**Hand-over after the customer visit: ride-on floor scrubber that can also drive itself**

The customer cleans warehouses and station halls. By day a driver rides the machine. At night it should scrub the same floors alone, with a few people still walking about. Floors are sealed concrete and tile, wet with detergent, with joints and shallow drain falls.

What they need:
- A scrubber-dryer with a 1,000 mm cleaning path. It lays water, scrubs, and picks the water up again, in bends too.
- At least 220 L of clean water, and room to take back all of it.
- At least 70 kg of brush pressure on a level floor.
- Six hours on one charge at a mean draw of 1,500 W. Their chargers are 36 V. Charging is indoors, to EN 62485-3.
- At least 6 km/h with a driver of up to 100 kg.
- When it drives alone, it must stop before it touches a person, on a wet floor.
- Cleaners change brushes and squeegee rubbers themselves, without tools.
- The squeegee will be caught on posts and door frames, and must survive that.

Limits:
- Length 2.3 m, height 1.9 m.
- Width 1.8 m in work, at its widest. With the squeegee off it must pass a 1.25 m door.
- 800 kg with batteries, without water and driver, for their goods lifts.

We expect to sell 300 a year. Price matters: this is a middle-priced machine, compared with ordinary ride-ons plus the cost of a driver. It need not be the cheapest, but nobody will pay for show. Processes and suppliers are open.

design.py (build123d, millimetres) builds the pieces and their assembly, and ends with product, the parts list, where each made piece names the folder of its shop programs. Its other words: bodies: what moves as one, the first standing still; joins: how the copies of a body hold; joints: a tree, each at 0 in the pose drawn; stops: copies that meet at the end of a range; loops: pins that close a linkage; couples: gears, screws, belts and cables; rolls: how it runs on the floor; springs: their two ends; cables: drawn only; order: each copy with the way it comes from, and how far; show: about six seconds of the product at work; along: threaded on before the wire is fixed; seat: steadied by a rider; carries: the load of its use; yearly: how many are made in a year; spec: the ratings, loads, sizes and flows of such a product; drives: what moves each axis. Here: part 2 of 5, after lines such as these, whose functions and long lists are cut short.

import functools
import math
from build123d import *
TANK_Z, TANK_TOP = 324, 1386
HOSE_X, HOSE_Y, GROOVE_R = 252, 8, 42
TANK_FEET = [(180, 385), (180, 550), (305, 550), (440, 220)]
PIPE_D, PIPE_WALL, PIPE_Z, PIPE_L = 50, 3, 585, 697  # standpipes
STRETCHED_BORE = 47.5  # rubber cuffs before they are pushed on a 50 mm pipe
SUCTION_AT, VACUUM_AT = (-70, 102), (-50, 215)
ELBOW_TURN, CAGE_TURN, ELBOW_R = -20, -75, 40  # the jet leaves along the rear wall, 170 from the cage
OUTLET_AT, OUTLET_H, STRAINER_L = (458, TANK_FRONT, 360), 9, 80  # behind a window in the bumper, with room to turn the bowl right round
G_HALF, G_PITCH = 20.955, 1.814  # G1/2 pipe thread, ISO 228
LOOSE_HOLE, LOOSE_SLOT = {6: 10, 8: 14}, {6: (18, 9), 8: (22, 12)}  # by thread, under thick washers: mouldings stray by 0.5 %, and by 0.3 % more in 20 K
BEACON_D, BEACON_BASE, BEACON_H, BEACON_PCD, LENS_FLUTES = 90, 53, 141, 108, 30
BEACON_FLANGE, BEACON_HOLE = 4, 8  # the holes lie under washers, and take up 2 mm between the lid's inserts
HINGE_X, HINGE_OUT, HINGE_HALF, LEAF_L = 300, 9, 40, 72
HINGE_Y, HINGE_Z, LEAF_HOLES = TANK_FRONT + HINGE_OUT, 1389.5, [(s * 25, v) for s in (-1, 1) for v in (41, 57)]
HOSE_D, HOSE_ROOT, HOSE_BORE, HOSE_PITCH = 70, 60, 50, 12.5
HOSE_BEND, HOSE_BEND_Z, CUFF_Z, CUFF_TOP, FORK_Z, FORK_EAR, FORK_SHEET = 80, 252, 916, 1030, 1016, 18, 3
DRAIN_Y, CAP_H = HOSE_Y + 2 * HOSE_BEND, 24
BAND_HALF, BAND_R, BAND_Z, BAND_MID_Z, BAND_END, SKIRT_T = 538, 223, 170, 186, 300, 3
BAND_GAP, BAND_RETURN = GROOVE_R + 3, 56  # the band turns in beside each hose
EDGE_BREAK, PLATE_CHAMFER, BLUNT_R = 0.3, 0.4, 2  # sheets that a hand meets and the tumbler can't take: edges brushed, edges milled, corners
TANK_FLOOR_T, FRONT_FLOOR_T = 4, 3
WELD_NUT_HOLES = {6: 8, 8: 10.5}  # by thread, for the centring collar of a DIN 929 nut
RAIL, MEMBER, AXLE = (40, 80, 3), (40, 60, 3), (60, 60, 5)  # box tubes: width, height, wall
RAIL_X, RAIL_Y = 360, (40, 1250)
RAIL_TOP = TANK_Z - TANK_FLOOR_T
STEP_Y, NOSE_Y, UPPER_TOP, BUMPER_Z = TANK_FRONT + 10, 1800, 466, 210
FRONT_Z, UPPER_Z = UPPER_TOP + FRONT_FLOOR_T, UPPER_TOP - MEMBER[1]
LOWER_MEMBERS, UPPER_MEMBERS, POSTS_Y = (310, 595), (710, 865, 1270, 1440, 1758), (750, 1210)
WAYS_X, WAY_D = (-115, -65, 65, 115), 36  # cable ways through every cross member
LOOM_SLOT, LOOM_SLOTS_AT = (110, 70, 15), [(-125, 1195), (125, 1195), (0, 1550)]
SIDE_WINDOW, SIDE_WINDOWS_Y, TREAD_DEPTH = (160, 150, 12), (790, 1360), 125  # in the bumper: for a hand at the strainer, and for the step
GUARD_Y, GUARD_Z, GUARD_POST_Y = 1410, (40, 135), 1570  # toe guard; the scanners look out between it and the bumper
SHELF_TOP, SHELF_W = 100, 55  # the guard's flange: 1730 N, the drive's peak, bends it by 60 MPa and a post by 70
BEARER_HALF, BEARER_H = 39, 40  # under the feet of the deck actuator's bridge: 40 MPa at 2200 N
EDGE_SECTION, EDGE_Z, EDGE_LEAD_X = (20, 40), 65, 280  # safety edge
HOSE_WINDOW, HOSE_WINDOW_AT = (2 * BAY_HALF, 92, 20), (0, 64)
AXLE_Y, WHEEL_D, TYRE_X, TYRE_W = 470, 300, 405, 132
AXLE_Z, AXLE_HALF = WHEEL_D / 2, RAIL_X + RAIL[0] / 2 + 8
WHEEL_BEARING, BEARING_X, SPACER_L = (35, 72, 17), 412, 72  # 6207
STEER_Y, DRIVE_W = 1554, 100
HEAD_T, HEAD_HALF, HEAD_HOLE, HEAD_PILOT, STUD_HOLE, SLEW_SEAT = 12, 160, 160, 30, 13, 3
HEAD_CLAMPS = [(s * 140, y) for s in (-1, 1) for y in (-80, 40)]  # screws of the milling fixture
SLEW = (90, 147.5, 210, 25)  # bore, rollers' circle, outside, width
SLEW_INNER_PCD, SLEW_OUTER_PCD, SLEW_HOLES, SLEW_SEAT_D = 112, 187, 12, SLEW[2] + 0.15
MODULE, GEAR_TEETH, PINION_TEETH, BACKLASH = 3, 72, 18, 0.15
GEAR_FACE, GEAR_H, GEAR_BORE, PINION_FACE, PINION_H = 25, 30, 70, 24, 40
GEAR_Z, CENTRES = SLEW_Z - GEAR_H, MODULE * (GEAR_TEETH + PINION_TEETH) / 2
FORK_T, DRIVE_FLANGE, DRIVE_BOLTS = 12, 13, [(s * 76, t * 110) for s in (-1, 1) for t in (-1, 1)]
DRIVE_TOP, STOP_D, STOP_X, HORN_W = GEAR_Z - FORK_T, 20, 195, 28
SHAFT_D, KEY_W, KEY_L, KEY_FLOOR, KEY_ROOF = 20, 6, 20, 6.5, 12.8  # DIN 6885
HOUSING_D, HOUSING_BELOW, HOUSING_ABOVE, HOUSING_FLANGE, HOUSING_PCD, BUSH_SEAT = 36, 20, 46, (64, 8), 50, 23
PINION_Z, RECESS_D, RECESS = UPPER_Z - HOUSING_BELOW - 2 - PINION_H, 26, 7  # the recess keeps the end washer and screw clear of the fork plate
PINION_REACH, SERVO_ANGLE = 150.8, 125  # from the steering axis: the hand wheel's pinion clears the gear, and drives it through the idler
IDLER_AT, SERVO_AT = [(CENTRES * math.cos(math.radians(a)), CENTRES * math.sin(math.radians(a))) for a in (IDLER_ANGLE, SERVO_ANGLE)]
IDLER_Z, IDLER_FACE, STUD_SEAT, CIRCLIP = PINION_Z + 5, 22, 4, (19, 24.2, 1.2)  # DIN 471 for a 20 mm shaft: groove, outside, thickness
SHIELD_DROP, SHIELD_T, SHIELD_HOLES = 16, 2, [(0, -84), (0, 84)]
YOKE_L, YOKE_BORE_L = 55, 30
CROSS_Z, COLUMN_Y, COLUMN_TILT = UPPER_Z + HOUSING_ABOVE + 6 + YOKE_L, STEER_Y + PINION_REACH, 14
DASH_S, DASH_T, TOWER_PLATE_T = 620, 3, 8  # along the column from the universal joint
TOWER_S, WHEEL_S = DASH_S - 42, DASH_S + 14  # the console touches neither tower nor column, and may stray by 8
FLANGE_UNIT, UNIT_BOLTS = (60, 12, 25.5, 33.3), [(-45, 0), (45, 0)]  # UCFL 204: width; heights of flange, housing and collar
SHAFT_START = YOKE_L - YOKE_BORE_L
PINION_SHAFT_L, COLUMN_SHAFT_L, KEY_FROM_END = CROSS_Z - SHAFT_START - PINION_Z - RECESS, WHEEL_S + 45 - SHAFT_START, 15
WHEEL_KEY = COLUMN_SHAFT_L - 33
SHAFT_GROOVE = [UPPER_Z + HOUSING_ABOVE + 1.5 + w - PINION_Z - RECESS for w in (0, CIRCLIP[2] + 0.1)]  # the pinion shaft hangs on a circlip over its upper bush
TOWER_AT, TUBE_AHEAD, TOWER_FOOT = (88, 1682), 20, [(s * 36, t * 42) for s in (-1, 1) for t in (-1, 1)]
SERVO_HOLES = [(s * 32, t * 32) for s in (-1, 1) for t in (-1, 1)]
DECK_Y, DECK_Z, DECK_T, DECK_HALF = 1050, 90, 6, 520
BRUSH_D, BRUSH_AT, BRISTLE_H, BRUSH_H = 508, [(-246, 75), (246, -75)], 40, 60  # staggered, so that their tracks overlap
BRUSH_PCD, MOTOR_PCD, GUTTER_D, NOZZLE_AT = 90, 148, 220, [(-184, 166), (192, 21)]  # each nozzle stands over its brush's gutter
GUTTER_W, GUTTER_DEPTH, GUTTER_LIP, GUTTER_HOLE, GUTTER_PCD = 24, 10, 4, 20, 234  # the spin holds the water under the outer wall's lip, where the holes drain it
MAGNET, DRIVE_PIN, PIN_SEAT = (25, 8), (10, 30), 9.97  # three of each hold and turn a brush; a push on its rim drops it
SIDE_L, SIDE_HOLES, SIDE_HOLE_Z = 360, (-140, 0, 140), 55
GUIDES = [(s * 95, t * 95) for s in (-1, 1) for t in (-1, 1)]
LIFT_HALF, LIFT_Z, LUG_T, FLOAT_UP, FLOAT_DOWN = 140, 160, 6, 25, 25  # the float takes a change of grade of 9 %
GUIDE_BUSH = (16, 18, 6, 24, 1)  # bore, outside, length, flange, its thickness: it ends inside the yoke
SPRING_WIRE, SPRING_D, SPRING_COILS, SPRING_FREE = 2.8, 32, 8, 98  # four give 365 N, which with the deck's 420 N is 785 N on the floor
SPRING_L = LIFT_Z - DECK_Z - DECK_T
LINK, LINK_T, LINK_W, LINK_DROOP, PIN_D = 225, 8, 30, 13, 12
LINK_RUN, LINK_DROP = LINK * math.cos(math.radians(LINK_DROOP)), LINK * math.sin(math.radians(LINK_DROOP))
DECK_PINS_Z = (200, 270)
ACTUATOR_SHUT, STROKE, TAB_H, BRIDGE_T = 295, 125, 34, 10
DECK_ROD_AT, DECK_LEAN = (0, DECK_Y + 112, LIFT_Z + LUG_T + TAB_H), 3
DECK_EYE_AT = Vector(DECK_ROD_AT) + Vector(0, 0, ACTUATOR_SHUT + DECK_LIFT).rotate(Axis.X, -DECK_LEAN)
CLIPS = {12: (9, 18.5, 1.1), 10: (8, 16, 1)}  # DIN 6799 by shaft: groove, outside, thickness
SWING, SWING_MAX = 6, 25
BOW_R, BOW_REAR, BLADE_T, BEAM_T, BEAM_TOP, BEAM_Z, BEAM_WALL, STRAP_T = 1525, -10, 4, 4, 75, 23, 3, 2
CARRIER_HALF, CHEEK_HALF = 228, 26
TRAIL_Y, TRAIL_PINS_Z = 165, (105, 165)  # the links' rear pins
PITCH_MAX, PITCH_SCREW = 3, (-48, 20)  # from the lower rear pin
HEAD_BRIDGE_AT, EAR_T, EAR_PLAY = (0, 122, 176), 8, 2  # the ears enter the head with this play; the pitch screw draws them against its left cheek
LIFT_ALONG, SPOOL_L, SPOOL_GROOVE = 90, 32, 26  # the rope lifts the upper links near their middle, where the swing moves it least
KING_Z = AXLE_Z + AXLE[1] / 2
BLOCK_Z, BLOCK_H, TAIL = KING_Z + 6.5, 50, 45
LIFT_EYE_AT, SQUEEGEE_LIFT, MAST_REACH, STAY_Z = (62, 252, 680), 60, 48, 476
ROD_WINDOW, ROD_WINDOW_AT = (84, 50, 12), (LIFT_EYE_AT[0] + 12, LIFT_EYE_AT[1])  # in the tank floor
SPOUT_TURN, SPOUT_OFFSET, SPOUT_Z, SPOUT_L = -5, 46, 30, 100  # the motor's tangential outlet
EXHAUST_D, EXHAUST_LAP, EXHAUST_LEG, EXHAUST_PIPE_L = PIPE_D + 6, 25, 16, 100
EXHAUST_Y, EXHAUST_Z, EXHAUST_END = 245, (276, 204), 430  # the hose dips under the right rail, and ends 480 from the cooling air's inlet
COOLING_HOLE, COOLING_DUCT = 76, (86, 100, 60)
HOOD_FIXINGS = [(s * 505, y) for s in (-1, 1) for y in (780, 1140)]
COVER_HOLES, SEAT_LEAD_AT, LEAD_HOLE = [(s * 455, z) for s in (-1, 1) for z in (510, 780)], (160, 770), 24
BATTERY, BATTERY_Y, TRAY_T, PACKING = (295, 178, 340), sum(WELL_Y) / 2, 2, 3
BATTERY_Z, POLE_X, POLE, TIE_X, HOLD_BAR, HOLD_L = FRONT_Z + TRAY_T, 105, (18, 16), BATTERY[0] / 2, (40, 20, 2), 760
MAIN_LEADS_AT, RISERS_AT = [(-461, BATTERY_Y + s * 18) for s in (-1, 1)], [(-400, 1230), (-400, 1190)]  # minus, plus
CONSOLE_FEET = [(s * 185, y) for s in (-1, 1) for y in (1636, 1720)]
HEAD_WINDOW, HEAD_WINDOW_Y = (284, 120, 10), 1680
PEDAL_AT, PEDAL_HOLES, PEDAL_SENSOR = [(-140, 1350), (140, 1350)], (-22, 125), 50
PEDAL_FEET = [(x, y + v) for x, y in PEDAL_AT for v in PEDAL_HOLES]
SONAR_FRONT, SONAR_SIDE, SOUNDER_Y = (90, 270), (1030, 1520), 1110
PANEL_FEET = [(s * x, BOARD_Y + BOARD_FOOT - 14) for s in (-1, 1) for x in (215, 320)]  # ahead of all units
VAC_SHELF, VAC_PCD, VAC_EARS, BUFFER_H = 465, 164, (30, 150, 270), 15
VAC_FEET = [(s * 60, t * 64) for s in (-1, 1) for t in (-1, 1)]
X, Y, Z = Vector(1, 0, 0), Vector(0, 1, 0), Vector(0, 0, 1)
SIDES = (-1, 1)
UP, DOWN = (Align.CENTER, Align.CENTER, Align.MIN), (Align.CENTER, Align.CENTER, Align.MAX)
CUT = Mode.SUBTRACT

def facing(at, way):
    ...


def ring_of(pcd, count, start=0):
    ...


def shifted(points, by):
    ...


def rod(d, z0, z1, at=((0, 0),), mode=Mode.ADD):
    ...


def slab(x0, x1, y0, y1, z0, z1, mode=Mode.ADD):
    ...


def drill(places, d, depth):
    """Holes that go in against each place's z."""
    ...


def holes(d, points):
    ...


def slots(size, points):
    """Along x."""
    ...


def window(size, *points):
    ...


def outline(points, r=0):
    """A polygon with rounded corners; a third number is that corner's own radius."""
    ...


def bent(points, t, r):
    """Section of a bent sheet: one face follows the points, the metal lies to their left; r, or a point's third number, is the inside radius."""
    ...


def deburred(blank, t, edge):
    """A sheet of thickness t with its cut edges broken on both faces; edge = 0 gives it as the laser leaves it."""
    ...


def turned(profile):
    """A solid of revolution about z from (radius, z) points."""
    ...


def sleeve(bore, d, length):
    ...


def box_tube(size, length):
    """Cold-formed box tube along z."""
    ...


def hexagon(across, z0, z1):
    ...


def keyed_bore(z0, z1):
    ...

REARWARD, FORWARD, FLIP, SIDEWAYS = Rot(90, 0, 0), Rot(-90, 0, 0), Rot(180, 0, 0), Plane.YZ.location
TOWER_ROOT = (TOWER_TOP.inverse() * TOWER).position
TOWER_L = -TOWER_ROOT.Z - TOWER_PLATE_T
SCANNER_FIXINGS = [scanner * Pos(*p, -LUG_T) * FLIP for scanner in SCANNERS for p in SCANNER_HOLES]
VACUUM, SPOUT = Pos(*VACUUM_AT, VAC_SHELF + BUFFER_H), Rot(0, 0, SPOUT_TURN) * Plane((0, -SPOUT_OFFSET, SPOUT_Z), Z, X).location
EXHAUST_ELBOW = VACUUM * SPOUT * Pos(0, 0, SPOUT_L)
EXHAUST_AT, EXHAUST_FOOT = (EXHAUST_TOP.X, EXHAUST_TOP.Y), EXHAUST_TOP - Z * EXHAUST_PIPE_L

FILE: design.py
def make_hinge_leaf(row):
    """Half of a torque hinge about x: the lower leaf has the outer knuckles and the pin"""
    back = -HINGE_OUT
    with BuildPart() as leaf:
        slab(-HINGE_HALF, HINGE_HALF, back, back + 4, *sorted((row * 10, row * LEAF_L)))
        for x0, x1 in ([(-HINGE_HALF, -20.2), (20.2, HINGE_HALF)] if row < 0 else [(-20, 20)]):
            slab(x0, x1, back + 1, back + 7, *sorted((0, row * 12)))
            with Locations(facing((0, 0, 0), X)):
                rod(17, x0, x1)
        if row > 0:
            slab(-18, 18, 0, 17, back + 4, 0)  # heel that meets the lower leaf at 90 degrees
        with Locations(facing((0, 0, 0), X)):
            rod(8, -HINGE_HALF, HINGE_HALF) if row < 0 else rod(8.05, -HINGE_HALF, HINGE_HALF, mode=CUT)
        with BuildSketch(Plane.XZ.offset(-back)):  # slots take up the mouldings' scatter
            with Locations(*[(x, row * v) for x, v in LEAF_HOLES]):
                SlotOverall(10, 6.6)
        extrude(amount=-4, mode=CUT)
    return leaf.part


def make_beacon_base():
    r = BEACON_D / 2
    with BuildPart() as base:
        add(turned([(0, 0), (62, 0), (62, BEACON_FLANGE, 1), (r + 1, BEACON_FLANGE), (r, BEACON_BASE), (r - 3, BEACON_BASE), (r - 3, BEACON_BASE + 8), (0, BEACON_BASE + 8)]))
        rod(BEACON_HOLE, 0, BEACON_FLANGE, ring_of(BEACON_PCD, 3, -90), CUT)
        rod(22, BEACON_FLANGE, BEACON_BASE, ring_of(BEACON_PCD, 3, -90), CUT)  # a flute over each screw
        rod(30, BEACON_BASE, BEACON_H - 25)  # LED column
    return base.part


def make_beacon_lens():
    r = BEACON_D / 2
    with BuildPart() as lens:
        add(turned([(r - 3, BEACON_BASE), (r, BEACON_BASE), (r, BEACON_BASE + 12), (r - 1, BEACON_BASE + 13), (r - 2, BEACON_H, 7), (0, BEACON_H), (0, BEACON_H - 3), (r - 5, BEACON_H - 3, 4), (r - 3, BEACON_BASE + 10)]))
        with PolarLocations(r + 7.3, LENS_FLUTES), Locations(Pos(0, 0, BEACON_BASE + 16) * Rot(0, -0.75, 0)):
            Cylinder(9, BEACON_H - BEACON_BASE, align=UP, mode=CUT)
    return lens.part


def make_level_switch():
    """Side-entry float switch, screwed in from outside"""
    with BuildPart() as switch:
        add(turned([(0, -70), (8, -70), (8, -18), (G_HALF / 2, -15), (G_HALF / 2, 0), (0, 0)]))
        add(hexagon(27, 0, 8))
    return switch.part


def water_fitting(length):
    """G1/2 body along z: male end below z = 0, female end at the length."""
    with BuildPart() as body:
        add(hexagon(30, 0, length))
        rod(G_HALF, -12, 0)
        rod(G_HALF, length - 14, length, mode=CUT)
        rod(13, -12, length, mode=CUT)
    return body.part


def make_strainer():
    """Bowl strainer with a shut-off cock"""
    with BuildPart() as strainer:
        add(water_fitting(STRAINER_L))
        add(facing((0, 13, 48), Y) * turned([(0, 0), (15, 0), (22, 8), (20, 60, 10), (0, 60)]))
        slab(-5, 5, -26, -14, 6, 40)
    return strainer.part


VALVE_BARBS = (62, 82)


def make_water_valve():
    """Solenoid valve with two barbs on its outlet"""
    with BuildPart() as valve:
        add(hexagon(30, 0, 50))
        rod(G_HALF, -12, 0)
        slab(-16, 16, -44, -14, 9, 41)  # coil
        rod(18, 50, VALVE_BARBS[1] + 10)
        with Locations(*[facing((0, 0, z), -X) for z in VALVE_BARBS]):
            rod(12, 0, 28)
            rod(8, 0, 28, mode=CUT)
        rod(11, -12, VALVE_BARBS[1] + 5, mode=CUT)
    return valve.part


def make_vacuum_motor():
    """Three-stage bypass motor, inlet up, with a tangential outlet; cooling air enters at the lower end and leaves under the fan case; z = 0 under the ears"""
    ears = [ring_of(VAC_PCD, 1, a)[0] for a in VAC_EARS]
    with BuildPart() as motor:
        add(turned([(0, -115), (44, -115, 8), (44, 0), (73, 0), (73, 72, 8), (PIPE_D / 2, 76), (PIPE_D / 2, 100), (22, 100), (22, 12), (0, 12)]))
        with Locations(*[Rot(0, 0, a) for a in VAC_EARS]):
            slab(60, VAC_PCD / 2, -8, 8, 0, 4)
        rod(16, 0, 4, ears)
        rod(6.6, 0, 4, ears, CUT)
        with Locations(SPOUT):
            rod(PIPE_D, 0, SPOUT_L)
            rod(PIPE_D - 2 * PIPE_WALL, 0, SPOUT_L, mode=CUT)
        rod(128, 12, 48, mode=CUT)  # fan chamber
        rod(16, -115, -34, ring_of(50, 6), CUT)  # cooling air
        with Locations(*[Pos(0, 0, -34) * Rot(0, 0, a) for a in (0, 60, 120)]):
            Box(90, 20, 12, mode=CUT)
    return motor.part


def make_exhaust_elbow():
    """Rubber, so that it can be pulled off the motor's outlet from the service panel"""
    bore, socket = PIPE_D - 2 * PIPE_WALL, sleeve(STRETCHED_BORE, EXHAUST_D, EXHAUST_LAP)
    with BuildPart() as elbow:
        with BuildSketch(Plane.XY.offset(EXHAUST_LEG)):
            Circle(EXHAUST_D / 2)
            Circle(bore / 2, mode=CUT)
        revolve(axis=Axis((-ELBOW_R, 0, EXHAUST_LEG), -Y), revolution_arc=90)
        add(sleeve(bore, EXHAUST_D, EXHAUST_LEG))
        with Locations(FLIP, facing((-ELBOW_R, 0, EXHAUST_LEG + ELBOW_R), -X)):
            add(socket)
    return elbow.part


def make_exhaust_pipe():
    return sleeve(PIPE_D - 2 * PIPE_WALL, PIPE_D, EXHAUST_PIPE_L)


def make_exhaust_hose():
    """Leads the wet air down through the tank floor and out beyond the rail"""
    high, low = EXHAUST_Z
    with BuildPart() as hose:
        with BuildLine() as path:
            FilletPolyline(EXHAUST_FOOT, (*EXHAUST_AT, high), (195, EXHAUST_Y, high), (RAIL_X - 100, EXHAUST_Y, high), (RAIL_X - 38, EXHAUST_Y, low), (EXHAUST_END, EXHAUST_Y, low), radius=ELBOW_R)
        with BuildSketch(Plane(EXHAUST_FOOT)):
            Circle(EXHAUST_D / 2)
            Circle(HOSE_BORE / 2, mode=CUT)
        sweep(path=path.wire())
        add(Pos(EXHAUST_FOOT) * sleeve(STRETCHED_BORE, EXHAUST_D, EXHAUST_LAP))
    return hose.part


def make_exhaust_hanger():
    """The hose is squeezed up into its eye, which is the origin"""
    top = RAIL_TOP - RAIL[1] - EXHAUST_Z[1]
    with BuildPart() as hanger:
        add(lug([(-40, -20, 5), (40, -20, 5), (40, top), (-40, top)], EXHAUST_D, [(0, 0)]))
        slab(1.2 - EXHAUST_D / 2, EXHAUST_D / 2 - 1.2, -20, 0, 0, LUG_T, CUT)
    return hanger.part


def make_buffer():
    """Rubber mount with an M6 stud below and an M6 thread above"""
    return turned([(0, -10), (3, -10), (3, 0), (7.5, 0), (7.5, BUFFER_H), (3, BUFFER_H), (3, BUFFER_H - 8), (0, BUFFER_H - 8)])


# ======== Frame: MIG-welded in a jig, powder-coated afterwards

def make_lower_rail():
    return box_tube(RAIL, RAIL_Y[1] - RAIL_Y[0])


def make_upper_rail():
    return box_tube(MEMBER, UPPER_MEMBERS[-1] - UPPER_MEMBERS[0] + MEMBER[0])


MEMBER_L = 2 * RAIL_X - RAIL[0]


def make_cross_member():
    with BuildPart() as member:
        add(box_tube(MEMBER, MEMBER_L))
        drill([facing((MEMBER[0] / 2, 0, MEMBER_L / 2 + x), X) for x in WAYS_X], WAY_D, MEMBER[0])
    return member.part


def make_grommet(d, grip):
    """Rubber liner of a cable way."""
    r, half = d / 2, grip / 2
    return turned([(r - 2, -half - 4), (r, -half - 4), (r + 1, -half), (r + 0.5, -half), (r + 0.5, half), (r + 4, half), (r + 4, half + 2), (r - 2, half + 2)])


def make_edge_trim(size, t):
    """Rubber liner of a window in a floor, pushed in from below until it is flush with the top."""
    w, length, r = size
    with BuildPart() as trim:
        for grow, z0, z1 in ((4, -2, 0), (0.5, 0, t)):
            with BuildSketch(Plane.XY.offset(z0)):
                RectangleRounded(w + 2 * grow, length + 2 * grow, r + grow)
                RectangleRounded(w - 2, length - 2, r - 1, mode=CUT)
            extrude(amount=z1 - z0)
    return trim.part


def make_steering_stop():
    return turned([(0, 0), (STOP_D / 2, 0), (STOP_D / 2, UPPER_Z - HEAD_T - DRIVE_TOP), (0, UPPER_Z - HEAD_T - DRIVE_TOP)])


def make_step_post():
    return box_tube(RAIL, UPPER_Z - RAIL_TOP)


def make_axle_post():
    return box_tube(MEMBER, RAIL_TOP - RAIL[1] - KING_Z)


def make_axle_beam():
    with BuildPart() as beam:
        add(box_tube(AXLE, 2 * AXLE_HALF))
        drill([facing((0, AXLE[1] / 2, AXLE_HALF), Y)], SHAFT_D, AXLE[1])
    return beam.part


def make_stub_axle():
    """z = 0 at the beam's end; the journal takes two 6207 bearings, and an M12 screw in its end."""
    seat, r = BEARING_X - AXLE_HALF, WHEEL_BEARING[0] / 2
    end = seat + 2 * WHEEL_BEARING[2] + SPACER_L - 1
    return turned([(0, -60), (23.75, -60), (24.75, -59), (24.75, 0), (29, 0), (29, 8), (22, 8), (22, seat), (r, seat), (r, end - 1), (r - 1, end), (6, end), (6, end - 28), (5.1, end - 28), (5.1, end - 33), (0, end - 36)])


def make_king_pin():
    """z = 0 on the axle beam; an M8 screw and a washer hold the swing block on."""
    r, top = SHAFT_D / 2, BLOCK_Z - KING_Z + BLOCK_H + 2
    return turned([(0, -64), (r - 1.1, -64), (r - 0.1, -63), (r - 0.1, 0), (16, 0), (16, 5), (r, 5), (r, top - 1), (r - 1, top), *tapped_end(top, -1)])


def tapped_end(z, way):
    """Profile of a blind M8 hole, from its mouth to the axis."""
    return [(4, z), (4, z + way * 18), (3.4, z + way * 18), (3.4, z + way * 22), (0, z + way * 24)]


SPRING_NECK = (RAIL_TOP - MEMBER[1] - BLOCK_Z - BLOCK_H) / 2


def make_spring_post():
    return turned([(0, 0), (6, 0), (6, SPRING_NECK - 2), (4, SPRING_NECK - 2), (4, SPRING_NECK + 2), (6, SPRING_NECK + 2), (6, SPRING_NECK + 4), (5, SPRING_NECK + 5), (0, SPRING_NECK + 5)])


def make_tank_floor():
    with BuildPart() as floor:
        with BuildSketch() as plan:
            add(outline([(-BAND_HALF, 0, BAND_R), (BAND_HALF, 0, BAND_R), (BAND_HALF, STEP_Y), (-BAND_HALF, STEP_Y)]))
            with Locations(*[(s * HOSE_X, HOSE_Y - 50) for s in SIDES]):
                SlotCenterToCenter(100, 2 * BAND_GAP, rotation=90, mode=CUT)
            corners = [(s * x, y, 0) for s in SIDES for x, y in ((HOSE_X - BAND_GAP, 0), (HOSE_X + BAND_GAP, 0), (BAND_HALF, STEP_Y))]
            fillet([plan.vertices().sort_by_distance(corner)[0] for corner in corners], BLUNT_R)
            window(HOSE_WINDOW, HOSE_WINDOW_AT)  # suction hose, and the motor's spent cooling air
            window(ROD_WINDOW, ROD_WINDOW_AT)  # the actuator's rod, its leads and its way in
            holes(76, [(s * HOSE_X, DRAIN_Y) for s in SIDES])
            holes(COOLING_HOLE, [VACUUM_AT])
            holes(EXHAUST_D + 4, [EXHAUST_AT])
            holes(LOOSE_HOLE[8], [(s * x, y) for s in SIDES for x, y in TANK_FEET])
            holes(7, shifted(VAC_FEET, VACUUM_AT))
        extrude(amount=TANK_FLOOR_T)
    return floor.part


def make_front_floor(edge=PLATE_CHAMFER):
    with BuildPart() as floor:
        with BuildSketch():
            add(outline([(-BAND_HALF, STEP_Y), (BAND_HALF, STEP_Y), (BAND_HALF, NOSE_Y, BAND_R), (-BAND_HALF, NOSE_Y, BAND_R)], BLUNT_R))
            window(HEAD_WINDOW, (0, HEAD_WINDOW_Y))
            window((62, 106, 15), (0, DECK_ROD_AT[1] + 35))
            window(LOOM_SLOT, *LOOM_SLOTS_AT)
            holes(LEAD_HOLE, MAIN_LEADS_AT + RISERS_AT)
            window((18, 320, 8), (-MAIN_LEADS_AT[0][0], BATTERY_Y))  # lets air into the well, and water out
            slots(LOOSE_SLOT[8], HOOD_FIXINGS)
            holes(LOOSE_HOLE[8], CONSOLE_FEET)
            holes(WELD_NUT_HOLES[8], [(s * TIE_X, BATTERY_Y) for s in SIDES])
            holes(WELD_NUT_HOLES[6], PANEL_FEET + PEDAL_FEET)
            holes(14, shifted(PEDAL_AT, (0, PEDAL_SENSOR)))
        extrude(amount=FRONT_FLOOR_T)
        if edge:  # the rim that the driver steps over
            chamfer([rim for face in floor.faces().filter_by(Plane.XY) for rim in face.outer_wire().edges()], edge)
    return floor.part


def skirt(points, height):
    """Rolled strip, the same either way up, so that one piece serves both sides."""
    with BuildPart() as strip:
        with BuildSketch():
            add(bent(points, SKIRT_T, BAND_R - SKIRT_T))
        extrude(amount=height / 2, both=True)
    return strip.part


def make_corner_band(edge=EDGE_BREAK):
    return deburred(skirt([(HOSE_X + BAND_GAP, BAND_RETURN), (HOSE_X + BAND_GAP, 0, 6), (BAND_HALF, 0), (BAND_HALF, BAND_END)], RAIL_TOP - BAND_Z), SKIRT_T, edge)


def make_middle_band(edge=EDGE_BREAK):
    half = HOSE_X - BAND_GAP
    return deburred(skirt([(-half, BAND_RETURN), (-half, 0, 6), (half, 0, 6), (half, BAND_RETURN)], RAIL_TOP - BAND_MID_Z), SKIRT_T, edge)


def make_groove_back():
    half, low = BAND_GAP + SKIRT_T, HOSE_BEND_Z - 24 - RAIL_TOP
    return lug([(-half, low), (half, low), (half, 0), (-half, 0)], t=SKIRT_T)


SONAR_HOLES = [facing((x, NOSE_Y, 0), Y) for x in SONAR_FRONT] + [facing((BAND_HALF, y, 0), X) for y in SONAR_SIDE]
SOUNDER_HOLE = facing((BAND_HALF, SOUNDER_Y, 0), X)


def make_bumper(edge=EDGE_BREAK):
    with BuildPart() as bumper:
        add(skirt([(BAND_HALF, STEP_Y), (BAND_HALF, NOSE_Y), (0, NOSE_Y)], UPPER_TOP - BUMPER_Z))
        drill([*SONAR_HOLES, SOUNDER_HOLE], 22.5, SKIRT_T)
        with BuildSketch(Plane.YZ.offset(BAND_HALF)):
            with Locations(*[(y, 0) for y in SIDE_WINDOWS_Y]):
                RectangleRounded(*SIDE_WINDOW)
        extrude(amount=-SKIRT_T, mode=CUT)
    return deburred(bumper.part, SKIRT_T, edge)


def make_step():
    """Tread behind the bumper's window; its back hangs from the floor and stops the toes. The origin is where floor and bumper meet."""
    low = (BUMPER_Z - UPPER_TOP - SIDE_WINDOW[1]) / 2 - SKIRT_T
    with BuildPart() as step:
        with BuildSketch(Plane.XZ):
            add(bent([(-TREAD_DEPTH, 0), (-TREAD_DEPTH, low), (0, low)], SKIRT_T, 4))
        extrude(amount=SIDE_WINDOW[0] / 2, both=True)
        rod(20, low, low + SKIRT_T, [(x - TREAD_DEPTH / 2, y) for x in (-32, 0, 32) for y in (-45, 0, 45)], CUT)  # for grip, and to drain
    return step.part


def round_nose(out, t, z0, z1):
    """A strip whose outside stands so far beyond the bumper's."""
    x, y = BAND_HALF + out, NOSE_Y + out
    with BuildPart() as strip:
        with BuildSketch(Plane.XY.offset(z0)):
            add(bent([(x, GUARD_Y), (x, y), (-x, y), (-x, GUARD_Y)], t, BAND_R + out - t))
        extrude(amount=z1 - z0)
    return strip.part


def make_toe_guard(edge=EDGE_BREAK):
    """Keeps feet from the drive wheel and carries the safety edge."""
    with BuildPart() as guard:
        add(round_nose(-SKIRT_T, SKIRT_T, *GUARD_Z))
        drill([facing((EDGE_LEAD_X, NOSE_Y - SKIRT_T, EDGE_Z), Y)], 14, SKIRT_T)
    return deburred(guard.part, SKIRT_T, edge)


def make_guard_shelf():
    """Backs the toe guard all round, and carries a scanner in each corner."""
    x, y, inner = BAND_HALF - 2 * SKIRT_T, NOSE_Y - 2 * SKIRT_T, RAIL_X - 35
    half = [(x, y, BAND_R - 2 * SKIRT_T), (x, GUARD_Y, 0), (x - SHELF_W, GUARD_Y, 20), (inner, GUARD_POST_Y - 50, 20), (inner, y - SHELF_W, 90)]
    return lug(half + [(-u, v, r) for u, v, r in half[::-1]], 5.5, [tuple(p.position)[:2] for p in SCANNER_FIXINGS])


def make_guard_post():
    """Hangs the shelf from an upper rail, in the blind sector behind a scanner."""
    return box_tube(MEMBER, UPPER_Z - SHELF_TOP)


def make_safety_edge():
    """Hollow rubber profile round a contact strip. Drawn solid"""
    t, h = EDGE_SECTION
    with BuildPart() as edge:
        add(round_nose(t - SKIRT_T, t, EDGE_Z - h / 2, EDGE_Z + h / 2))
        fillet(edge.faces().sort_by(Axis.Y)[-1].edges().filter_by(Axis.X), 15)
    return edge.part


HEAD_BORES = [(0, PINION_REACH), SERVO_AT]


def head_blank():
    y0, y1 = (y - STEER_Y + s * MEMBER[0] / 4 for s, y in zip(SIDES, UPPER_MEMBERS[-2:]))
    half = [(HEAD_HALF, y0), (HEAD_HALF, -30), (STOP_X + STOP_D, 4), (STOP_X + STOP_D, 44), (HEAD_HALF, 64), (HEAD_HALF, y1)]  # an ear for each stop
    with BuildPart() as plate:
        with BuildSketch():
            add(outline(half + [(-x, y) for x, y in half[::-1]], 10))
            holes(HEAD_HOLE, [(0, 0)])
            holes(HEAD_PILOT, HEAD_BORES)
            holes(STUD_HOLE, [IDLER_AT])
            holes(8.5, HEAD_CLAMPS)
        extrude(amount=HEAD_T)
    return plate.part


def make_head_plate():
    """The seats of bearing, housing, servo and idler stud are milled in one set-up after welding, and so fix all three meshes."""
    with BuildPart() as plate:
        add(head_blank())
        rod(SLEW_SEAT_D, 0, SLEW_SEAT, mode=CUT)
        rod(HOUSING_D, 0, HEAD_T, HEAD_BORES, CUT)
        rod(SHAFT_D, 0, STUD_SEAT, [IDLER_AT], CUT)
        rod(8, 0, HEAD_T, ring_of(SLEW_OUTER_PCD, SLEW_HOLES, 15) + shifted(TOWER_FOOT, (TOWER_AT[0], TOWER_AT[1] - STEER_Y)), CUT)  # tapped
        rod(6, 0, HEAD_T, shifted(ring_of(HOUSING_PCD, 4, 45), HEAD_BORES[0]) + shifted(SERVO_HOLES, SERVO_AT), CUT)  # tapped
    return plate.part


def lug(points, d=0, at=(), t=LUG_T):
    with BuildPart() as plate:
        with BuildSketch():
            add(outline(points))
            if at:
                holes(d, at)
        extrude(amount=t)
    return plate.part


PIN_HOLE, EYE_HOLE = PIN_D + 0.3, 10.2


def make_deck_hanger():
    pins = [(0, z + LINK_DROP - UPPER_Z) for z in DECK_PINS_Z]
    return lug([(-20, 0), (-28, -40, 20), (-20, pins[0][1] - 20, 16), (20, pins[0][1] - 20, 16), (28, -40, 20), (20, 0)], PIN_HOLE, pins)


def make_actuator_tab():
    return lug([(-22, 0), (22, 0), (10, TAB_H + 10, 8), (-10, TAB_H + 10, 8)], EYE_HOLE, [(0, TAB_H)])


def make_actuator_mast():
    """Gallows in the service bay; the origin is the actuator's pin."""
    foot, eye = TANK_Z - LIFT_EYE_AT[2], (EXHAUST_ELBOW * Pos(0, 0, EXHAUST_LEG)).position - Vector(LIFT_EYE_AT)
    with BuildPart() as mast:
        add(lug([(-14, -10, 8), (MAST_REACH, -10, 10), (MAST_REACH, foot), (138, foot), (138, eye.Z + 50, 60), (95, 22, 20), (-14, 22, 12)], EYE_HOLE, [(0, 0)]))
        rod(EXHAUST_D + 6, 0, LUG_T, [(-eye.Y, eye.Z)], CUT)  # for the exhaust
    return mast.part


def make_actuator_stay():
    """Fork on the mast that keeps the actuator upright."""
    with BuildPart() as stay:
        with BuildSketch():
            add(outline([(-28, -30, 14), (10, -30, 3), (10, MAST_REACH), (-28, MAST_REACH, 14)]))
            SlotCenterPoint((20, 0), (40, 0), 39.5, mode=CUT)
        extrude(amount=LUG_T)
    return stay.part


def make_actuator_bridge():
    under = DECK_EYE_AT.Z + TAB_H - FRONT_Z
    half = [(54, under, 12), (54, 40, 20), (BEARER_HALF - LUG_T, 14, 6), (BEARER_HALF - LUG_T, 0), (69, 0), (69, under + 22, 20)]
    return lug(half + [(-p[0], *p[1:]) for p in half[::-1]], t=BRIDGE_T)


def make_bridge_bearer():
    """Stands on edge under a foot of the bridge, from cross member to cross member."""
    span = UPPER_MEMBERS[2] - UPPER_MEMBERS[1] - MEMBER[0]
    return lug([(0, -BEARER_H), (span, -BEARER_H), (span, 0), (0, 0)])


def make_vacuum_bracket():
    """Unscrewed from below, it slides out through the service panel with the motor on it."""
    height = VAC_SHELF - TANK_Z
    with BuildPart() as bracket:
        with BuildSketch(Plane.YZ):
            add(bent([(54, 0), (104, 0), (104, height), (-104, height), (-104, 0), (-54, 0)], 3, 4))
        extrude(amount=VAC_PCD / 2, both=True)
        rod(100, height - 3, height, mode=CUT)
        rod(WELD_NUT_HOLES[6], height - 3, height, [ring_of(VAC_PCD, 1, a)[0] for a in VAC_EARS], CUT)
        rod(WELD_NUT_HOLES[6], 0, 3, VAC_FEET, CUT)
    return bracket.part


# ======== Rear wheels

def make_rear_tyre():
    r = WHEEL_D / 2
    return turned([(r - 32, 0), (r, 0, 12), (r, TYRE_W, 12), (r - 32, TYRE_W)])


def make_rear_rim():
    """Iron centre with two bearing seats"""
    r, seat, a = WHEEL_D / 2 - 32, (WHEEL_BEARING[1] - 0.03) / 2, BEARING_X - TYRE_X + WHEEL_BEARING[2]
    b, w = a + SPACER_L, TYRE_W
    return turned([(seat, 5), (46, 5), (48, 62, 8), (r - 8, 62, 8), (r - 5, 0), (r, 0), (r, w), (r - 5, w), (r - 8, 71, 8), (48, 71, 8), (46, b + 20), (seat, b + 20), (seat, b), (32, b), (32, a), (seat, a)])

def make_bearing_ring(outer):
    """Half of a sealed 6207; the row of balls is drawn as a ridge on the inner ring"""
    bore, d, w = WHEEL_BEARING
    back, mid = (d / 2, 26.05) if outer else (bore / 2, 26)
    return turned([(back, 0, 1), (mid, 0), (mid, 5), (mid + 3, w / 2), (mid, w - 5), (mid, w), (back, w, 1)])


def make_bearing_spacer():
    return sleeve(36, 42.4, SPACER_L)


# ======== Steering and traction

def make_slew_ring(outer):
    bore, pitch, d, w = SLEW
    back, mid = (d / 2, pitch / 2 + 0.05) if outer else (bore / 2, pitch / 2)
    with BuildPart() as ring:
        add(turned([(back, 0, 1), (mid, 0), (mid, w / 2 - 7), (mid + 7, w / 2), (mid, w / 2 + 7), (mid, w), (back, w, 1)]))
        if outer:
            rod(9, 0, w, ring_of(SLEW_OUTER_PCD, SLEW_HOLES, 15), CUT)
            rod(14, 0, 8.6, ring_of(SLEW_OUTER_PCD, SLEW_HOLES, 15), CUT)
        else:
            rod(8, 0, w, ring_of(SLEW_INNER_PCD, SLEW_HOLES, 15), CUT)
    return ring.part


def spur_teeth(teeth):
    """Involute outline, 20 degrees, with a tooth on +x."""
    pitch, alpha = MODULE * teeth / 2, math.radians(20)
    base, root, tip = pitch * math.cos(alpha), pitch - 1.25 * MODULE, pitch + MODULE
    foot = max(base, root)

    def flank(r, side, k):
        roll = math.acos(min(base / r, 1))
        a = 2 * math.pi * k / teeth + side * ((math.pi * MODULE / 2 - BACKLASH) / (2 * pitch) + math.tan(alpha) - alpha - math.tan(roll) + roll)
        return Vector(r * math.cos(a), r * math.sin(a))

    edges = []
    for k in range(teeth):
        for side in SIDES:
            edges.append(Edge.make_spline([flank(foot + (tip - foot) * f, side, k) for f in (0, 0.15, 0.4, 0.7, 1)]))
            if foot > root:
                edges.append(Edge.make_line(flank(root, side, k), flank(foot, side, k)))
        edges += [Edge.make_line(flank(tip, -1, k), flank(tip, 1, k)), Edge.make_line(flank(root, 1, k), flank(root, -1, k + 1))]
    return Face(Wire(edges))


def gear_blank():
    r, pilot = MODULE * (GEAR_TEETH + 2) / 2, SLEW[0] / 2 - 0.03
    return turned([(GEAR_BORE / 2, 0), (r, 0), (r, GEAR_FACE), (67, GEAR_FACE), (67, GEAR_H), (pilot, GEAR_H), (pilot, GEAR_H + 5), (pilot - 1, GEAR_H + 6), (GEAR_BORE / 2, GEAR_H + 6)])


def make_steering_gear():
    with BuildPart() as gear:
        add(gear_blank())
        rod(9, 0, GEAR_H, ring_of(SLEW_INNER_PCD, SLEW_HOLES, 15), CUT)
        extrude(Face(Wire.make_circle(CENTRES), [spur_teeth(GEAR_TEETH).outer_wire()]), GEAR_FACE, dir=Z, mode=CUT)
    return gear.part


def pinion_blank():
    r, bore = MODULE * (PINION_TEETH + 2) / 2, SHAFT_D / 2
    return turned([(bore, RECESS), (RECESS_D / 2, RECESS), (RECESS_D / 2, 0), (r, 0), (r, PINION_FACE), (20, PINION_FACE), (20, PINION_H - 1), (19, PINION_H), (bore, PINION_H)])


PINION_GRUB = facing((0, 20, PINION_H - 8), Y)


def make_pinion():
    with BuildPart() as pinion:
        add(pinion_blank())
        keyed_bore(0, PINION_H)
        drill([PINION_GRUB], 6, 12)  # tapped
        extrude(Face(Wire.make_circle(CENTRES), [spur_teeth(PINION_TEETH).outer_wire()]), PINION_FACE, dir=Z, mode=CUT)
    return pinion.part


def idler_blank():
    r, bore = MODULE * (PINION_TEETH + 2) / 2, BUSH_SEAT / 2
    return turned([(bore, 0), (r, 0), (r, IDLER_FACE), (bore, IDLER_FACE)])


def make_idler():
    """Turns the fork the way that the hand wheel turns."""
    with BuildPart() as idler:
        add(idler_blank())
        extrude(Face(Wire.make_circle(CENTRES), [spur_teeth(PINION_TEETH).outer_wire()]), IDLER_FACE, dir=Z, mode=CUT)
    return idler.part


STUD_COLLAR = IDLER_Z + IDLER_FACE + 0.3 - UPPER_Z + HEAD_T
STUD_GROOVE = [IDLER_Z - 1.5 - w - UPPER_Z + HEAD_T for w in (CIRCLIP[2] + 0.1, 0)]


def make_idler_stud():
    """z = 0 under the head plate, against which an M12 bolt draws the collar."""
    r, top, (low, high) = SHAFT_D / 2, STUD_SEAT - 0.5, STUD_GROOVE
    journal = [(0, low - 2.5), (r - 1, low - 2.5), (r, low - 1.5), (r, low), (CIRCLIP[0] / 2, low), (CIRCLIP[0] / 2, high), (r, high), (r, STUD_COLLAR)]
    return turned([*journal, (22, STUD_COLLAR), (22, 0), (r - 0.01, 0), (r - 0.01, top - 0.5), (r - 0.5, top), (6, top), (6, top - 19), (5.1, top - 19), (5.1, top - 23), (0, top - 26)])


def make_circlip():
    groove, d, t = CIRCLIP
    with BuildPart() as clip:
        with BuildSketch():
            Circle(d / 2)
            with Locations((d / 2 - 0.5, 0)):
                RectangleRounded(5, 10, 1.5)
            holes(groove, [(0, 0)])
            holes(2, [(d / 2 - 0.5, s * 3) for s in SIDES])
            Rectangle(d, 2, align=(Align.MIN, Align.CENTER), mode=CUT)
        extrude(amount=t)
    return clip.part


def make_fork_plate():
    with BuildPart() as plate:
        with BuildSketch():
            RectangleRounded(192, 256, 20)
            with Locations((0, 34 - STOP_X)):
                RectangleRounded(HORN_W, 92, 5)  # horn that meets the steering stops
            holes(GEAR_BORE, [(0, 0)])
            holes(9, ring_of(SLEW_INNER_PCD, SLEW_HOLES, 15))
            holes(12, DRIVE_BOLTS)  # tapped
            holes(6, SHIELD_HOLES)  # tapped
        extrude(amount=FORK_T)
    return plate.part


def make_cable_shield():
    """Carries the drive's leads over the tyre; z = 0 under the fork plate."""
    half = [(98, 0), (68, 0), (68, -SHIELD_DROP)]
    with BuildPart() as shield:
        with BuildSketch(Plane.YZ):
            add(bent(half + [(-y, z) for y, z in half[::-1]], SHIELD_T, 2))
        extrude(amount=DRIVE_W / 2 + 4, both=True)
        rod(6.6, -SHIELD_T, 0, SHIELD_HOLES, CUT)
    return shield.part


def make_drive_case():
    """Motor barrel and planetary gearing between two finned cheeks; z is the axle, y is up."""
    top, inner, outer = DRIVE_TOP - AXLE_Z, DRIVE_W / 2 + 6, DRIVE_W / 2 + 46
    under = top - DRIVE_FLANGE
    with BuildPart() as case:
        with BuildSketch(Plane.XY.offset(inner)):
            add(outline([(-92, -92, 90), (92, -92, 90), (92, under), (126, under), (126, top), (-126, top), (-126, under), (-92, under)]))
            window((60, 64, 8), (0, top))  # way for the leads
        extrude(amount=outer - inner)
        with Locations(*[(x, 105, outer) for x in range(-72, 73, 18)]):
            Box(9, 64, 20, mode=CUT)
        drill([facing((y, top, abs(x)), Y) for x, y in DRIVE_BOLTS[:2]], 13.5, DRIVE_FLANGE)
        rod(170, 0, inner)
        rod(190, DRIVE_W / 2 + 0.2, inner)  # seal shoulder
        mirror(about=Plane.XY)
    return case.part


def make_drive_rim():
    return sleeve(170.1, WHEEL_D - 50, DRIVE_W)


def make_drive_tyre():
    r = WHEEL_D / 2
    return turned([(r - 25, 0), (r, 0, 10), (r, DRIVE_W, 10), (r - 25, DRIVE_W)])


def make_drive_brake():
    return turned([(0, 0), (58, 0), (58, 8), (52, 8), (52, 16), (58, 16), (58, 44, 3), (0, 44)])


def make_drive_encoder():
    return turned([(0, 0), (26, 0), (26, 24, 4), (0, 24)])


def keyway(z):
    """For a 6 x 6 x 20 key on the +x side of a 20 mm shaft."""
    with BuildPart() as way:
        with BuildSketch(Plane.YZ.offset(KEY_FLOOR)):
            with Locations((0, z)):
                SlotOverall(KEY_L, KEY_W, rotation=90)
        extrude(amount=KEY_W)
    return way.part


def make_key():
    return keyway(0)


def make_steering_motor():
    """Planetary gearhead, brushless motor and its CAN driver with absolute encoder; z = 0 on the head plate."""
    with BuildPart() as motor:
        with BuildSketch():
            RectangleRounded(80, 80, 8)
        extrude(amount=8)
        add(turned([(0, -HEAD_T), (HOUSING_D / 2, -HEAD_T), (HOUSING_D / 2, 8), (35, 8), (35, 90), (38, 90), (38, 180), (36, 180), (36, 220, 4), (0, 220)]))
        rod(6.6, 0, 8, SERVO_HOLES, CUT)
        add(output_journal(-HEAD_T, 0.05), mode=CUT)
    return motor.part


def output_journal(z0, play=0):
    """What runs in a gearhead's bearings."""
    return turned([(0, z0), (14 + play, z0), (14 + play, 20 - play), (20 + play, 20 - play), (20 + play, 40 + play), (0, 40 + play)])


def output_shaft(shoulder, length):
    with BuildPart() as shaft:
        end, r = shoulder - length, SHAFT_D / 2
        add(output_journal(shoulder))
        add(turned([(0, shoulder), (r, shoulder), (r, end + 1), (r - 1, end), *tapped_end(end, 1)]))
        add(keyway(end + KEY_FROM_END), mode=CUT)
    return shaft.part


def make_steering_output():
    return output_shaft(PINION_Z + PINION_H - UPPER_Z, PINION_H - RECESS - HUB_DRAW)


def make_column_housing():
    """Carries two flanged bushes; z = 0 under its flange."""
    r, flange, t, seat = HOUSING_D / 2, HOUSING_FLANGE[0] / 2, HOUSING_FLANGE[1], BUSH_SEAT / 2
    with BuildPart() as housing:
        add(turned([(seat, -HOUSING_BELOW), (r - 1, -HOUSING_BELOW), (r - 0.01, 1 - HOUSING_BELOW), (r - 0.01, 0), (flange, 0), (flange, t), (r, t), (r, HOUSING_ABOVE - 1), (r - 1, HOUSING_ABOVE), (seat, HOUSING_ABOVE)]))
        rod(6.6, 0, t, ring_of(HOUSING_PCD, 4, 45), CUT)
    return housing.part


COLLAR_GRUB = facing((0, SHAFT_D / 2 + 10, FLANGE_UNIT[3] - 4.3), Y)


def bearing_insert(play=0):
    return turned([(0, 2.3), (14.1 + play, 2.3), (14.1 + play, 10), (19 + play, 15), (14.1 + play, 20), (14.1 + play, FLANGE_UNIT[3]), (0, FLANGE_UNIT[3])])


def make_column_bearing():
    """Self-aligning flange unit; the insert's outer ring is drawn as one with the housing"""
    w, flange, h, _ = FLANGE_UNIT
    with BuildPart() as housing:
        with BuildSketch():
            add(outline([(-71, 0, 11.5), (0, -33.5, w / 2), (71, 0, 11.5), (0, 33.5, w / 2)]))
            holes(12, UNIT_BOLTS)
        extrude(amount=flange)
        rod(w - 4, flange, h)
        add(bearing_insert(0.05), mode=CUT)
        rod(w - 10, 0, 4, mode=CUT)
    return housing.part


def make_column_ring():
    """The unit's inner ring, which a set screw locks on the column."""
    with BuildPart() as ring:
        add(bearing_insert())
        rod(SHAFT_D, 0, FLANGE_UNIT[3], mode=CUT)
        drill([COLLAR_GRUB], 6, 12)
    return ring.part


def keyed_shaft(length, second_key, end):
    r = SHAFT_D / 2
    with BuildPart() as shaft:
        add(turned([(0, 0), (r - 1, 0), (r, 1), (r, length - 1), (r - 1, length), *end]))
        add([keyway(KEY_FROM_END), keyway(second_key)], mode=CUT)
    return shaft.part


def make_pinion_shaft():
    low, high = SHAFT_GROOVE
    with BuildPart() as shaft:
        add(keyed_shaft(PINION_SHAFT_L, PINION_SHAFT_L - KEY_FROM_END, [(0, PINION_SHAFT_L)]))
        add(turned([(0, 0), *tapped_end(0, 1)]), mode=CUT)
        add(Pos(0, 0, low) * sleeve(CIRCLIP[0], SHAFT_D + 2, high - low), mode=CUT)
    return shaft.part


def make_column_shaft():
    return keyed_shaft(COLUMN_SHAFT_L, WHEEL_KEY, tapped_end(COLUMN_SHAFT_L, -1))


YOKE_GRUB = facing((0, 20, YOKE_L - 12), Y)


def make_joint_yoke():
    """Half of the universal joint; the origin is the cross, the ears lie on x."""
    with BuildPart() as yoke:
        with BuildSketch(Plane.YZ):
            with Locations((0, 12)):
                SlotCenterToCenter(24, 17, rotation=90)
            Circle(4.53, mode=CUT)
        extrude(amount=20, both=True)
        slab(-14, 14, -20, 20, -20, 40, CUT)
        rod(40, 19, YOKE_L)
        keyed_bore(SHAFT_START, YOKE_L)
        drill([YOKE_GRUB], 6, 12)
    return yoke.part


def make_joint_cross():
    with BuildPart() as cross:
        for way in (X, Y):
            with Locations(facing((0, 0, 0), way)):
                Cylinder(4.5, 40)
                Box(11, 11, 27.9)
    return cross.part


def make_hand_wheel():
    with BuildPart() as wheel:
        add(turned([(4.5, 0), (24, 0), (44, 50), (44, 68, 6), (20, 68), (20, 53), (4.5, 53)]))
        add(turned([(150, 72, 13), (180, 72, 13), (180, 104, 13), (150, 104, 13)]))
        with BuildSketch(*[Rot(0, 0, a) * Pos(30, 0, 50) * Rot(0, -16, 0) * SIDEWAYS for a in (80, 180, 280)]):
            RectangleRounded(36, 14, 5)
        extrude(amount=138)
        keyed_bore(0, SHAFT_START + COLUMN_SHAFT_L - WHEEL_S)
    return wheel.part


def make_tower_tube():
    with BuildPart() as tube:
        add(Pos(0, 0, -20) * box_tube(MEMBER, TOWER_L + 20))
        split(bisect_by=Plane(Rot(-COLUMN_TILT, 0, 0)))
    return tube.part


def make_tower_foot():
    y = STEER_Y + IDLER_AT[1] - TOWER_AT[1]
    notch = [(-49, y + 15), (-25, y + 15, 12), (-25, y - 15, 12), (-49, y - 15)]  # for the idler's bolt
    return lug([(-49, -55, 10), (49, -55, 10), (49, 55, 10), (-49, 55, 10), *notch], 9, TOWER_FOOT, TOWER_PLATE_T)


def make_tower_head():
    x, y = TOWER_ROOT.X + 25, TOWER_ROOT.Y - 34
    with BuildPart() as plate:
        add(lug([(x - 55, y, 8), (x, y, 8), (x, 32, 20), (-60, 32, 20), (-60, -30, 20)], HOUSING_D, [(0, 0)], TOWER_PLATE_T))
        rod(10, 0, TOWER_PLATE_T, UNIT_BOLTS, CUT)  # tapped
    return plate.part


def make_cable_stay():
    """Reaches from the tower to the steering axis, where the drive's leads are tied to it."""
    x = TOWER_AT[0] - MEMBER[0] / 2
    return lug([(-30, 8, 6), (30, 8), (x, 14), (x, 40), (30, 30), (-30, 30, 6)], 8, [(-8, 19), (10, 19)], BEAM_T)


# ======== Lifts

def make_link():
    with BuildPart() as link:
        with BuildSketch():
            with Locations((LINK / 2, 0)):
                SlotCenterToCenter(LINK, LINK_W)
            holes(PIN_D + 2, [(0, 0), (LINK, 0)])  # reamed for the bushes
            holes(PIN_HOLE, [(LIFT_ALONG, 0)])
        extrude(amount=LINK_T)
    return link.part


def clip_pin(d, half):
    """Bright bar with a groove for an E-clip beyond each end of its grip."""
    r, groove, w = d / 2, CLIPS[d][0] / 2, CLIPS[d][2] + 0.1
    end = [(r, half), (groove, half), (groove, half + w), (r, half + w), (r, half + 4), (r - 1, half + 5), (0, half + 5)]
    return turned([(x, -z) for x, z in end[::-1]] + end)


DECK_GRIP, TRAIL_GRIP, EYE_GRIP = LIFT_HALF + LINK_T + 1.4, CHEEK_HALF + LINK_T + 1.4, 14.2
LIFT_GRIP = TRAIL_GRIP + SPOOL_L / 2 + 0.1


def make_deck_pin():
    return clip_pin(PIN_D, DECK_GRIP)


def make_trail_pin():
    return clip_pin(PIN_D, TRAIL_GRIP)


def make_lift_pin():
    return clip_pin(PIN_D, LIFT_GRIP)


def make_rope_spool():
    """The rope's swaged loop lies in its groove."""
    with BuildPart() as spool:
        add(sleeve(PIN_D + 0.2, 25, SPOOL_L))
        add(Pos(0, 0, SPOOL_GROOVE - 2) * sleeve(18, 26, 4), mode=CUT)
    return spool.part


def make_actuator_pin():
    return clip_pin(10, EYE_GRIP)


def make_actuator():
    """Screw actuator: the rear pin lies on y at the origin, the tube runs along z, the motor lies at -x."""
    with BuildPart() as case:
        with BuildSketch(Plane.XY.offset(18)):
            with Locations((-23, 0)):
                SlotCenterToCenter(46, 52)
        extrude(amount=45)
        rod(28, -13, 18)
        rod(38, 63, ACTUATOR_SHUT - 36)
        rod(41, ACTUATOR_SHUT - 36, ACTUATOR_SHUT - 24)  # wiper cap
        rod(42, 63, 155, [(-46, 0)])
        rod(28.2, 63, ACTUATOR_SHUT, mode=CUT)
        slab(-15, 15, -3.2, 3.2, -13, 13, CUT)
        drill([facing((0, 14, 0), Y)], EYE_HOLE, 28)
    return case.part


def make_actuator_rod():
    """The origin is its pin."""
    with BuildPart() as ram:
        rod(28, 64 - ACTUATOR_SHUT, 13)
        slab(-15, 15, -3.2, 3.2, -14, 13, CUT)
        drill([facing((0, 14, 0), Y)], EYE_HOLE, 28)
    return ram.part


# ======== Brush deck

def make_lift_yoke():
    top = DECK_PINS_Z[1] - LIFT_Z + 22
    with BuildPart() as yoke:
        with BuildSketch(Plane.XZ):
            add(bent([(-LIFT_HALF, top), (-LIFT_HALF, 0), (LIFT_HALF, 0), (LIFT_HALF, top)], LUG_T, 8))
        extrude(amount=140, both=True)
        with BuildSketch(Plane.YZ):
            add(outline([(-120, 0), (140, 0), (140, 34), (22, top, 18), (-22, top, 18), (-120, 34)]))
            holes(PIN_HOLE, [(0, z - LIFT_Z) for z in DECK_PINS_Z])
        extrude(amount=LIFT_HALF, both=True, mode=Mode.INTERSECT)
        rod(18, 0, LUG_T, GUIDES, CUT)  # reamed for the bushes
    return yoke.part


GUIDE_L, GUIDE_STEP = SPRING_L + LUG_T + GUIDE_BUSH[4] + FLOAT_DOWN, SPRING_L - FLOAT_UP


def make_guide_post():
    """The deck's float ends with the shoulder under the yoke, and with the washer on the bush's flange; 0.4 of play in the bush lets the deck rock 3 degrees without jamming."""
    return turned([*tapped_end(0, 1)[::-1], (10, 0), (11, 1), (11, GUIDE_STEP), (7.8, GUIDE_STEP), (7.8, GUIDE_L - 1), (6.8, GUIDE_L), *tapped_end(GUIDE_L, -1)])


def make_deck_spring():
    return sleeve(SPRING_D - 2 * SPRING_WIRE, SPRING_D, SPRING_L)


def make_deck_plate(edge=EDGE_BREAK):
    """Covers both brushes; a flange turned down at each end carries a side blade."""
    (x, y), reach, flat = BRUSH_AT[1], BRUSH_D / 2 + 6, DECK_HALF - 24
    half = [(flat, y - SIDE_L / 2, 0), (flat, y + SIDE_L / 2, 0), (x + 150, y + reach), (90, y + reach), (-60, reach - y), (-x - 150, reach - y)]
    with BuildPart() as flange:
        with BuildSketch(Plane.XZ.offset(-y)):
            add(bent([(DECK_HALF, 40 - DECK_Z), (DECK_HALF, DECK_T), (flat, DECK_T)], DECK_T, 9))
        extrude(amount=SIDE_L / 2, both=True)
        drill([facing((DECK_HALF, y + v, SIDE_HOLE_Z - DECK_Z), X) for v in SIDE_HOLES], 5, DECK_T)  # tapped
    with BuildPart() as deck:
        with BuildSketch():
            add(outline(half + [(-p[0], -p[1], *p[2:]) for p in half], 100))
            holes(60.4, BRUSH_AT)
            holes(9, GUIDES + [p for at in BRUSH_AT for p in shifted(ring_of(MOTOR_PCD, 4, 45), at)])
            holes(12, NOZZLE_AT)  # tapped
        extrude(amount=DECK_T)
        with PolarLocations(0, 2):
            add(flange.part)
    return deburred(deck.part, DECK_T, edge)


def side_strip(low, high, t):
    return lug([(s * SIDE_L / 2, z - SIDE_HOLE_Z, 4) for s, z in ((-1, low), (1, low), (1, high), (-1, high))], 5.5, [(v, 0) for v in SIDE_HOLES], t)


def make_side_blade():
    return side_strip(0, SIDE_HOLE_Z + 18, BLADE_T)


def make_side_strap(edge=EDGE_BREAK):
    return deburred(side_strip(SIDE_HOLE_Z - 14, SIDE_HOLE_Z + 14, STRAP_T), STRAP_T, edge)


def make_brush_motor():
    """Upright motor on a planetary gearhead; z = 0 on the deck."""
    with BuildPart() as motor:
        add(turned([(0, -5), (29, -5), (30, -4), (30, 0), (84, 0), (84, 16), (64, 16), (64, 84), (60, 84), (60, 205), (63, 205), (63, 245, 8), (0, 245)]))
        rod(8, 0, 16, ring_of(MOTOR_PCD, 4, 45), CUT)
        add(output_journal(-5, 0.05), mode=CUT)
    return motor.part


HUB_UP, HUB_DOWN, HUB_DRAW = 22, 14, 0.1


def make_brush_shaft():
    return output_shaft(BRUSH_H + HUB_UP - DECK_Z - DECK_T, HUB_UP + HUB_DOWN - HUB_DRAW)


HUB_FLANGE, MAGNETS_AT, DRIVE_PINS_AT = (MAGNET[1], MAGNET[1] + 12), ring_of(BRUSH_PCD, 3, 30), ring_of(BRUSH_PCD, 3, 90)


def make_brush_hub():
    """z = 0 on the brush's back; the coned pilot below finds and centres it."""
    low, high = HUB_FLANGE
    with BuildPart() as hub:
        add(turned([(SHAFT_D / 2, -HUB_DOWN), (20, -HUB_DOWN), (25, 5 - HUB_DOWN), (25, low), (58, low), (58, high), (24, high), (24, HUB_UP - 1), (23, HUB_UP), (SHAFT_D / 2, HUB_UP)]))
        keyed_bore(-HUB_DOWN, HUB_UP)
        rod(6, low, high, MAGNETS_AT, CUT)  # tapped
        rod(PIN_SEAT, low, high, DRIVE_PINS_AT, CUT)  # reamed
    return hub.part


def make_pot_magnet():
    """z = 0 on its back, from which the stud stands."""
    return turned([*shank(6, 10), (MAGNET[0] / 2, 0), (MAGNET[0] / 2, MAGNET[1]), (0, MAGNET[1])])


def make_drive_pin():
    r, length = DRIVE_PIN[0] / 2, DRIVE_PIN[1]
    return turned([(0, 0), (r - 1, 0), (r, 1), (r, length - 1), (r - 1, length), (0, length)])


def make_brush():
    """Disc with a steel clutch plate, and a gutter that drops the water inside the bristles; the tufts are drawn as four rings"""
    r = BRUSH_D / 2
    rows = [p for k in range(4) for p in ((r - 32 * k - 6, BRISTLE_H), (r - 32 * k, 0), (r - 32 * k - 27, 0), (r - 32 * k - 27, BRISTLE_H))]
    inner, outer, floor = (GUTTER_D - GUTTER_W) / 2, (GUTTER_D + GUTTER_W) / 2, BRUSH_H - GUTTER_DEPTH
    with BuildPart() as brush:
        add(turned([(25.2, BRISTLE_H), (25.2, BRUSH_H), (r - 2, BRUSH_H, 5), (r - 2, BRISTLE_H), *rows]))
        rod(DRIVE_PIN[0] + 1, BRISTLE_H, BRUSH_H, DRIVE_PINS_AT, CUT)
        add(turned([(inner, floor), (outer + GUTTER_LIP, floor), (outer, BRUSH_H), (inner, BRUSH_H)]), mode=CUT)
        rod(GUTTER_HOLE, BRISTLE_H, floor, ring_of(GUTTER_PCD, 12), CUT)
    return brush.part


def make_nozzle():
    with BuildPart() as barb:
        add(hexagon(17, 0, 6))
        rod(12, -9, 0)
        rod(10, 6, 30)
        rod(7, -9, 30, mode=CUT)
    return barb.part


# ======== Squeegee

def make_swing_block():
    with BuildPart() as block:
        slab(LUG_T - CHEEK_HALF, CHEEK_HALF - LUG_T, -40, TAIL + 14, 0, BLOCK_H)
        rod(BUSH_SEAT, 0, BLOCK_H, mode=CUT)
    return block.part


def make_swing_cheek():
    """Its front edge meets the axle beam at the end of the swing; the origin is under the king pin"""
    a = math.radians(SWING_MAX)
    stop, y = -(AXLE[0] / 2 + CHEEK_HALF * math.sin(a)) / math.cos(a), TRAIL_Y + LINK_RUN - AXLE_Y
    low, high = (z + LINK_DROP for z in TRAIL_PINS_Z)
    under, over = BLOCK_Z + 6, BLOCK_Z + BLOCK_H - 4
    return lug([(24, under, 5), (24, over, 5), (y - 20, over, 14), (y - 20, low - 20, 14), (stop, low - 20, 5), (stop, under, 6)], PIN_HOLE, [(y, low), (y, high)])


def make_head_cheek():
    """Rear end of the links; the origin is the lower pin, about which the carrier pitches"""
    rise, top = TRAIL_PINS_Z[1] - TRAIL_PINS_Z[0], HEAD_BRIDGE_AT[2] + 14 - TRAIL_PINS_Z[0]
    screw = Vector(PITCH_SCREW)
    with BuildPart() as cheek:
        with BuildSketch():
            add(outline([(18, -17, 12), (18, top, 12), (-66, top, 8), (-66, -6, 12)]))
            holes(PIN_HOLE, [(0, 0), (0, rise)])
            SlotCenterPoint(screw, screw.rotate(Axis.Z, PITCH_MAX), 8.4, mode=CUT)
        extrude(amount=LUG_T)
    return cheek.part


def make_head_bridge():
    half = CHEEK_HALF - LUG_T
    return lug([(-half, -18), (half, -18), (half, 18), (-half, 18)])


def make_carrier_ear():
    foot = BEAM_TOP + LUG_T - TRAIL_PINS_Z[0]
    with BuildPart() as ear:
        add(lug([(18, foot), (18, 16, 12), (-36, 35, 10), (-63, 35, 10), (-63, foot)], PIN_HOLE, [(0, 0)], EAR_T))
        rod(8, 0, EAR_T, [PITCH_SCREW], CUT)  # tapped
    return ear.part
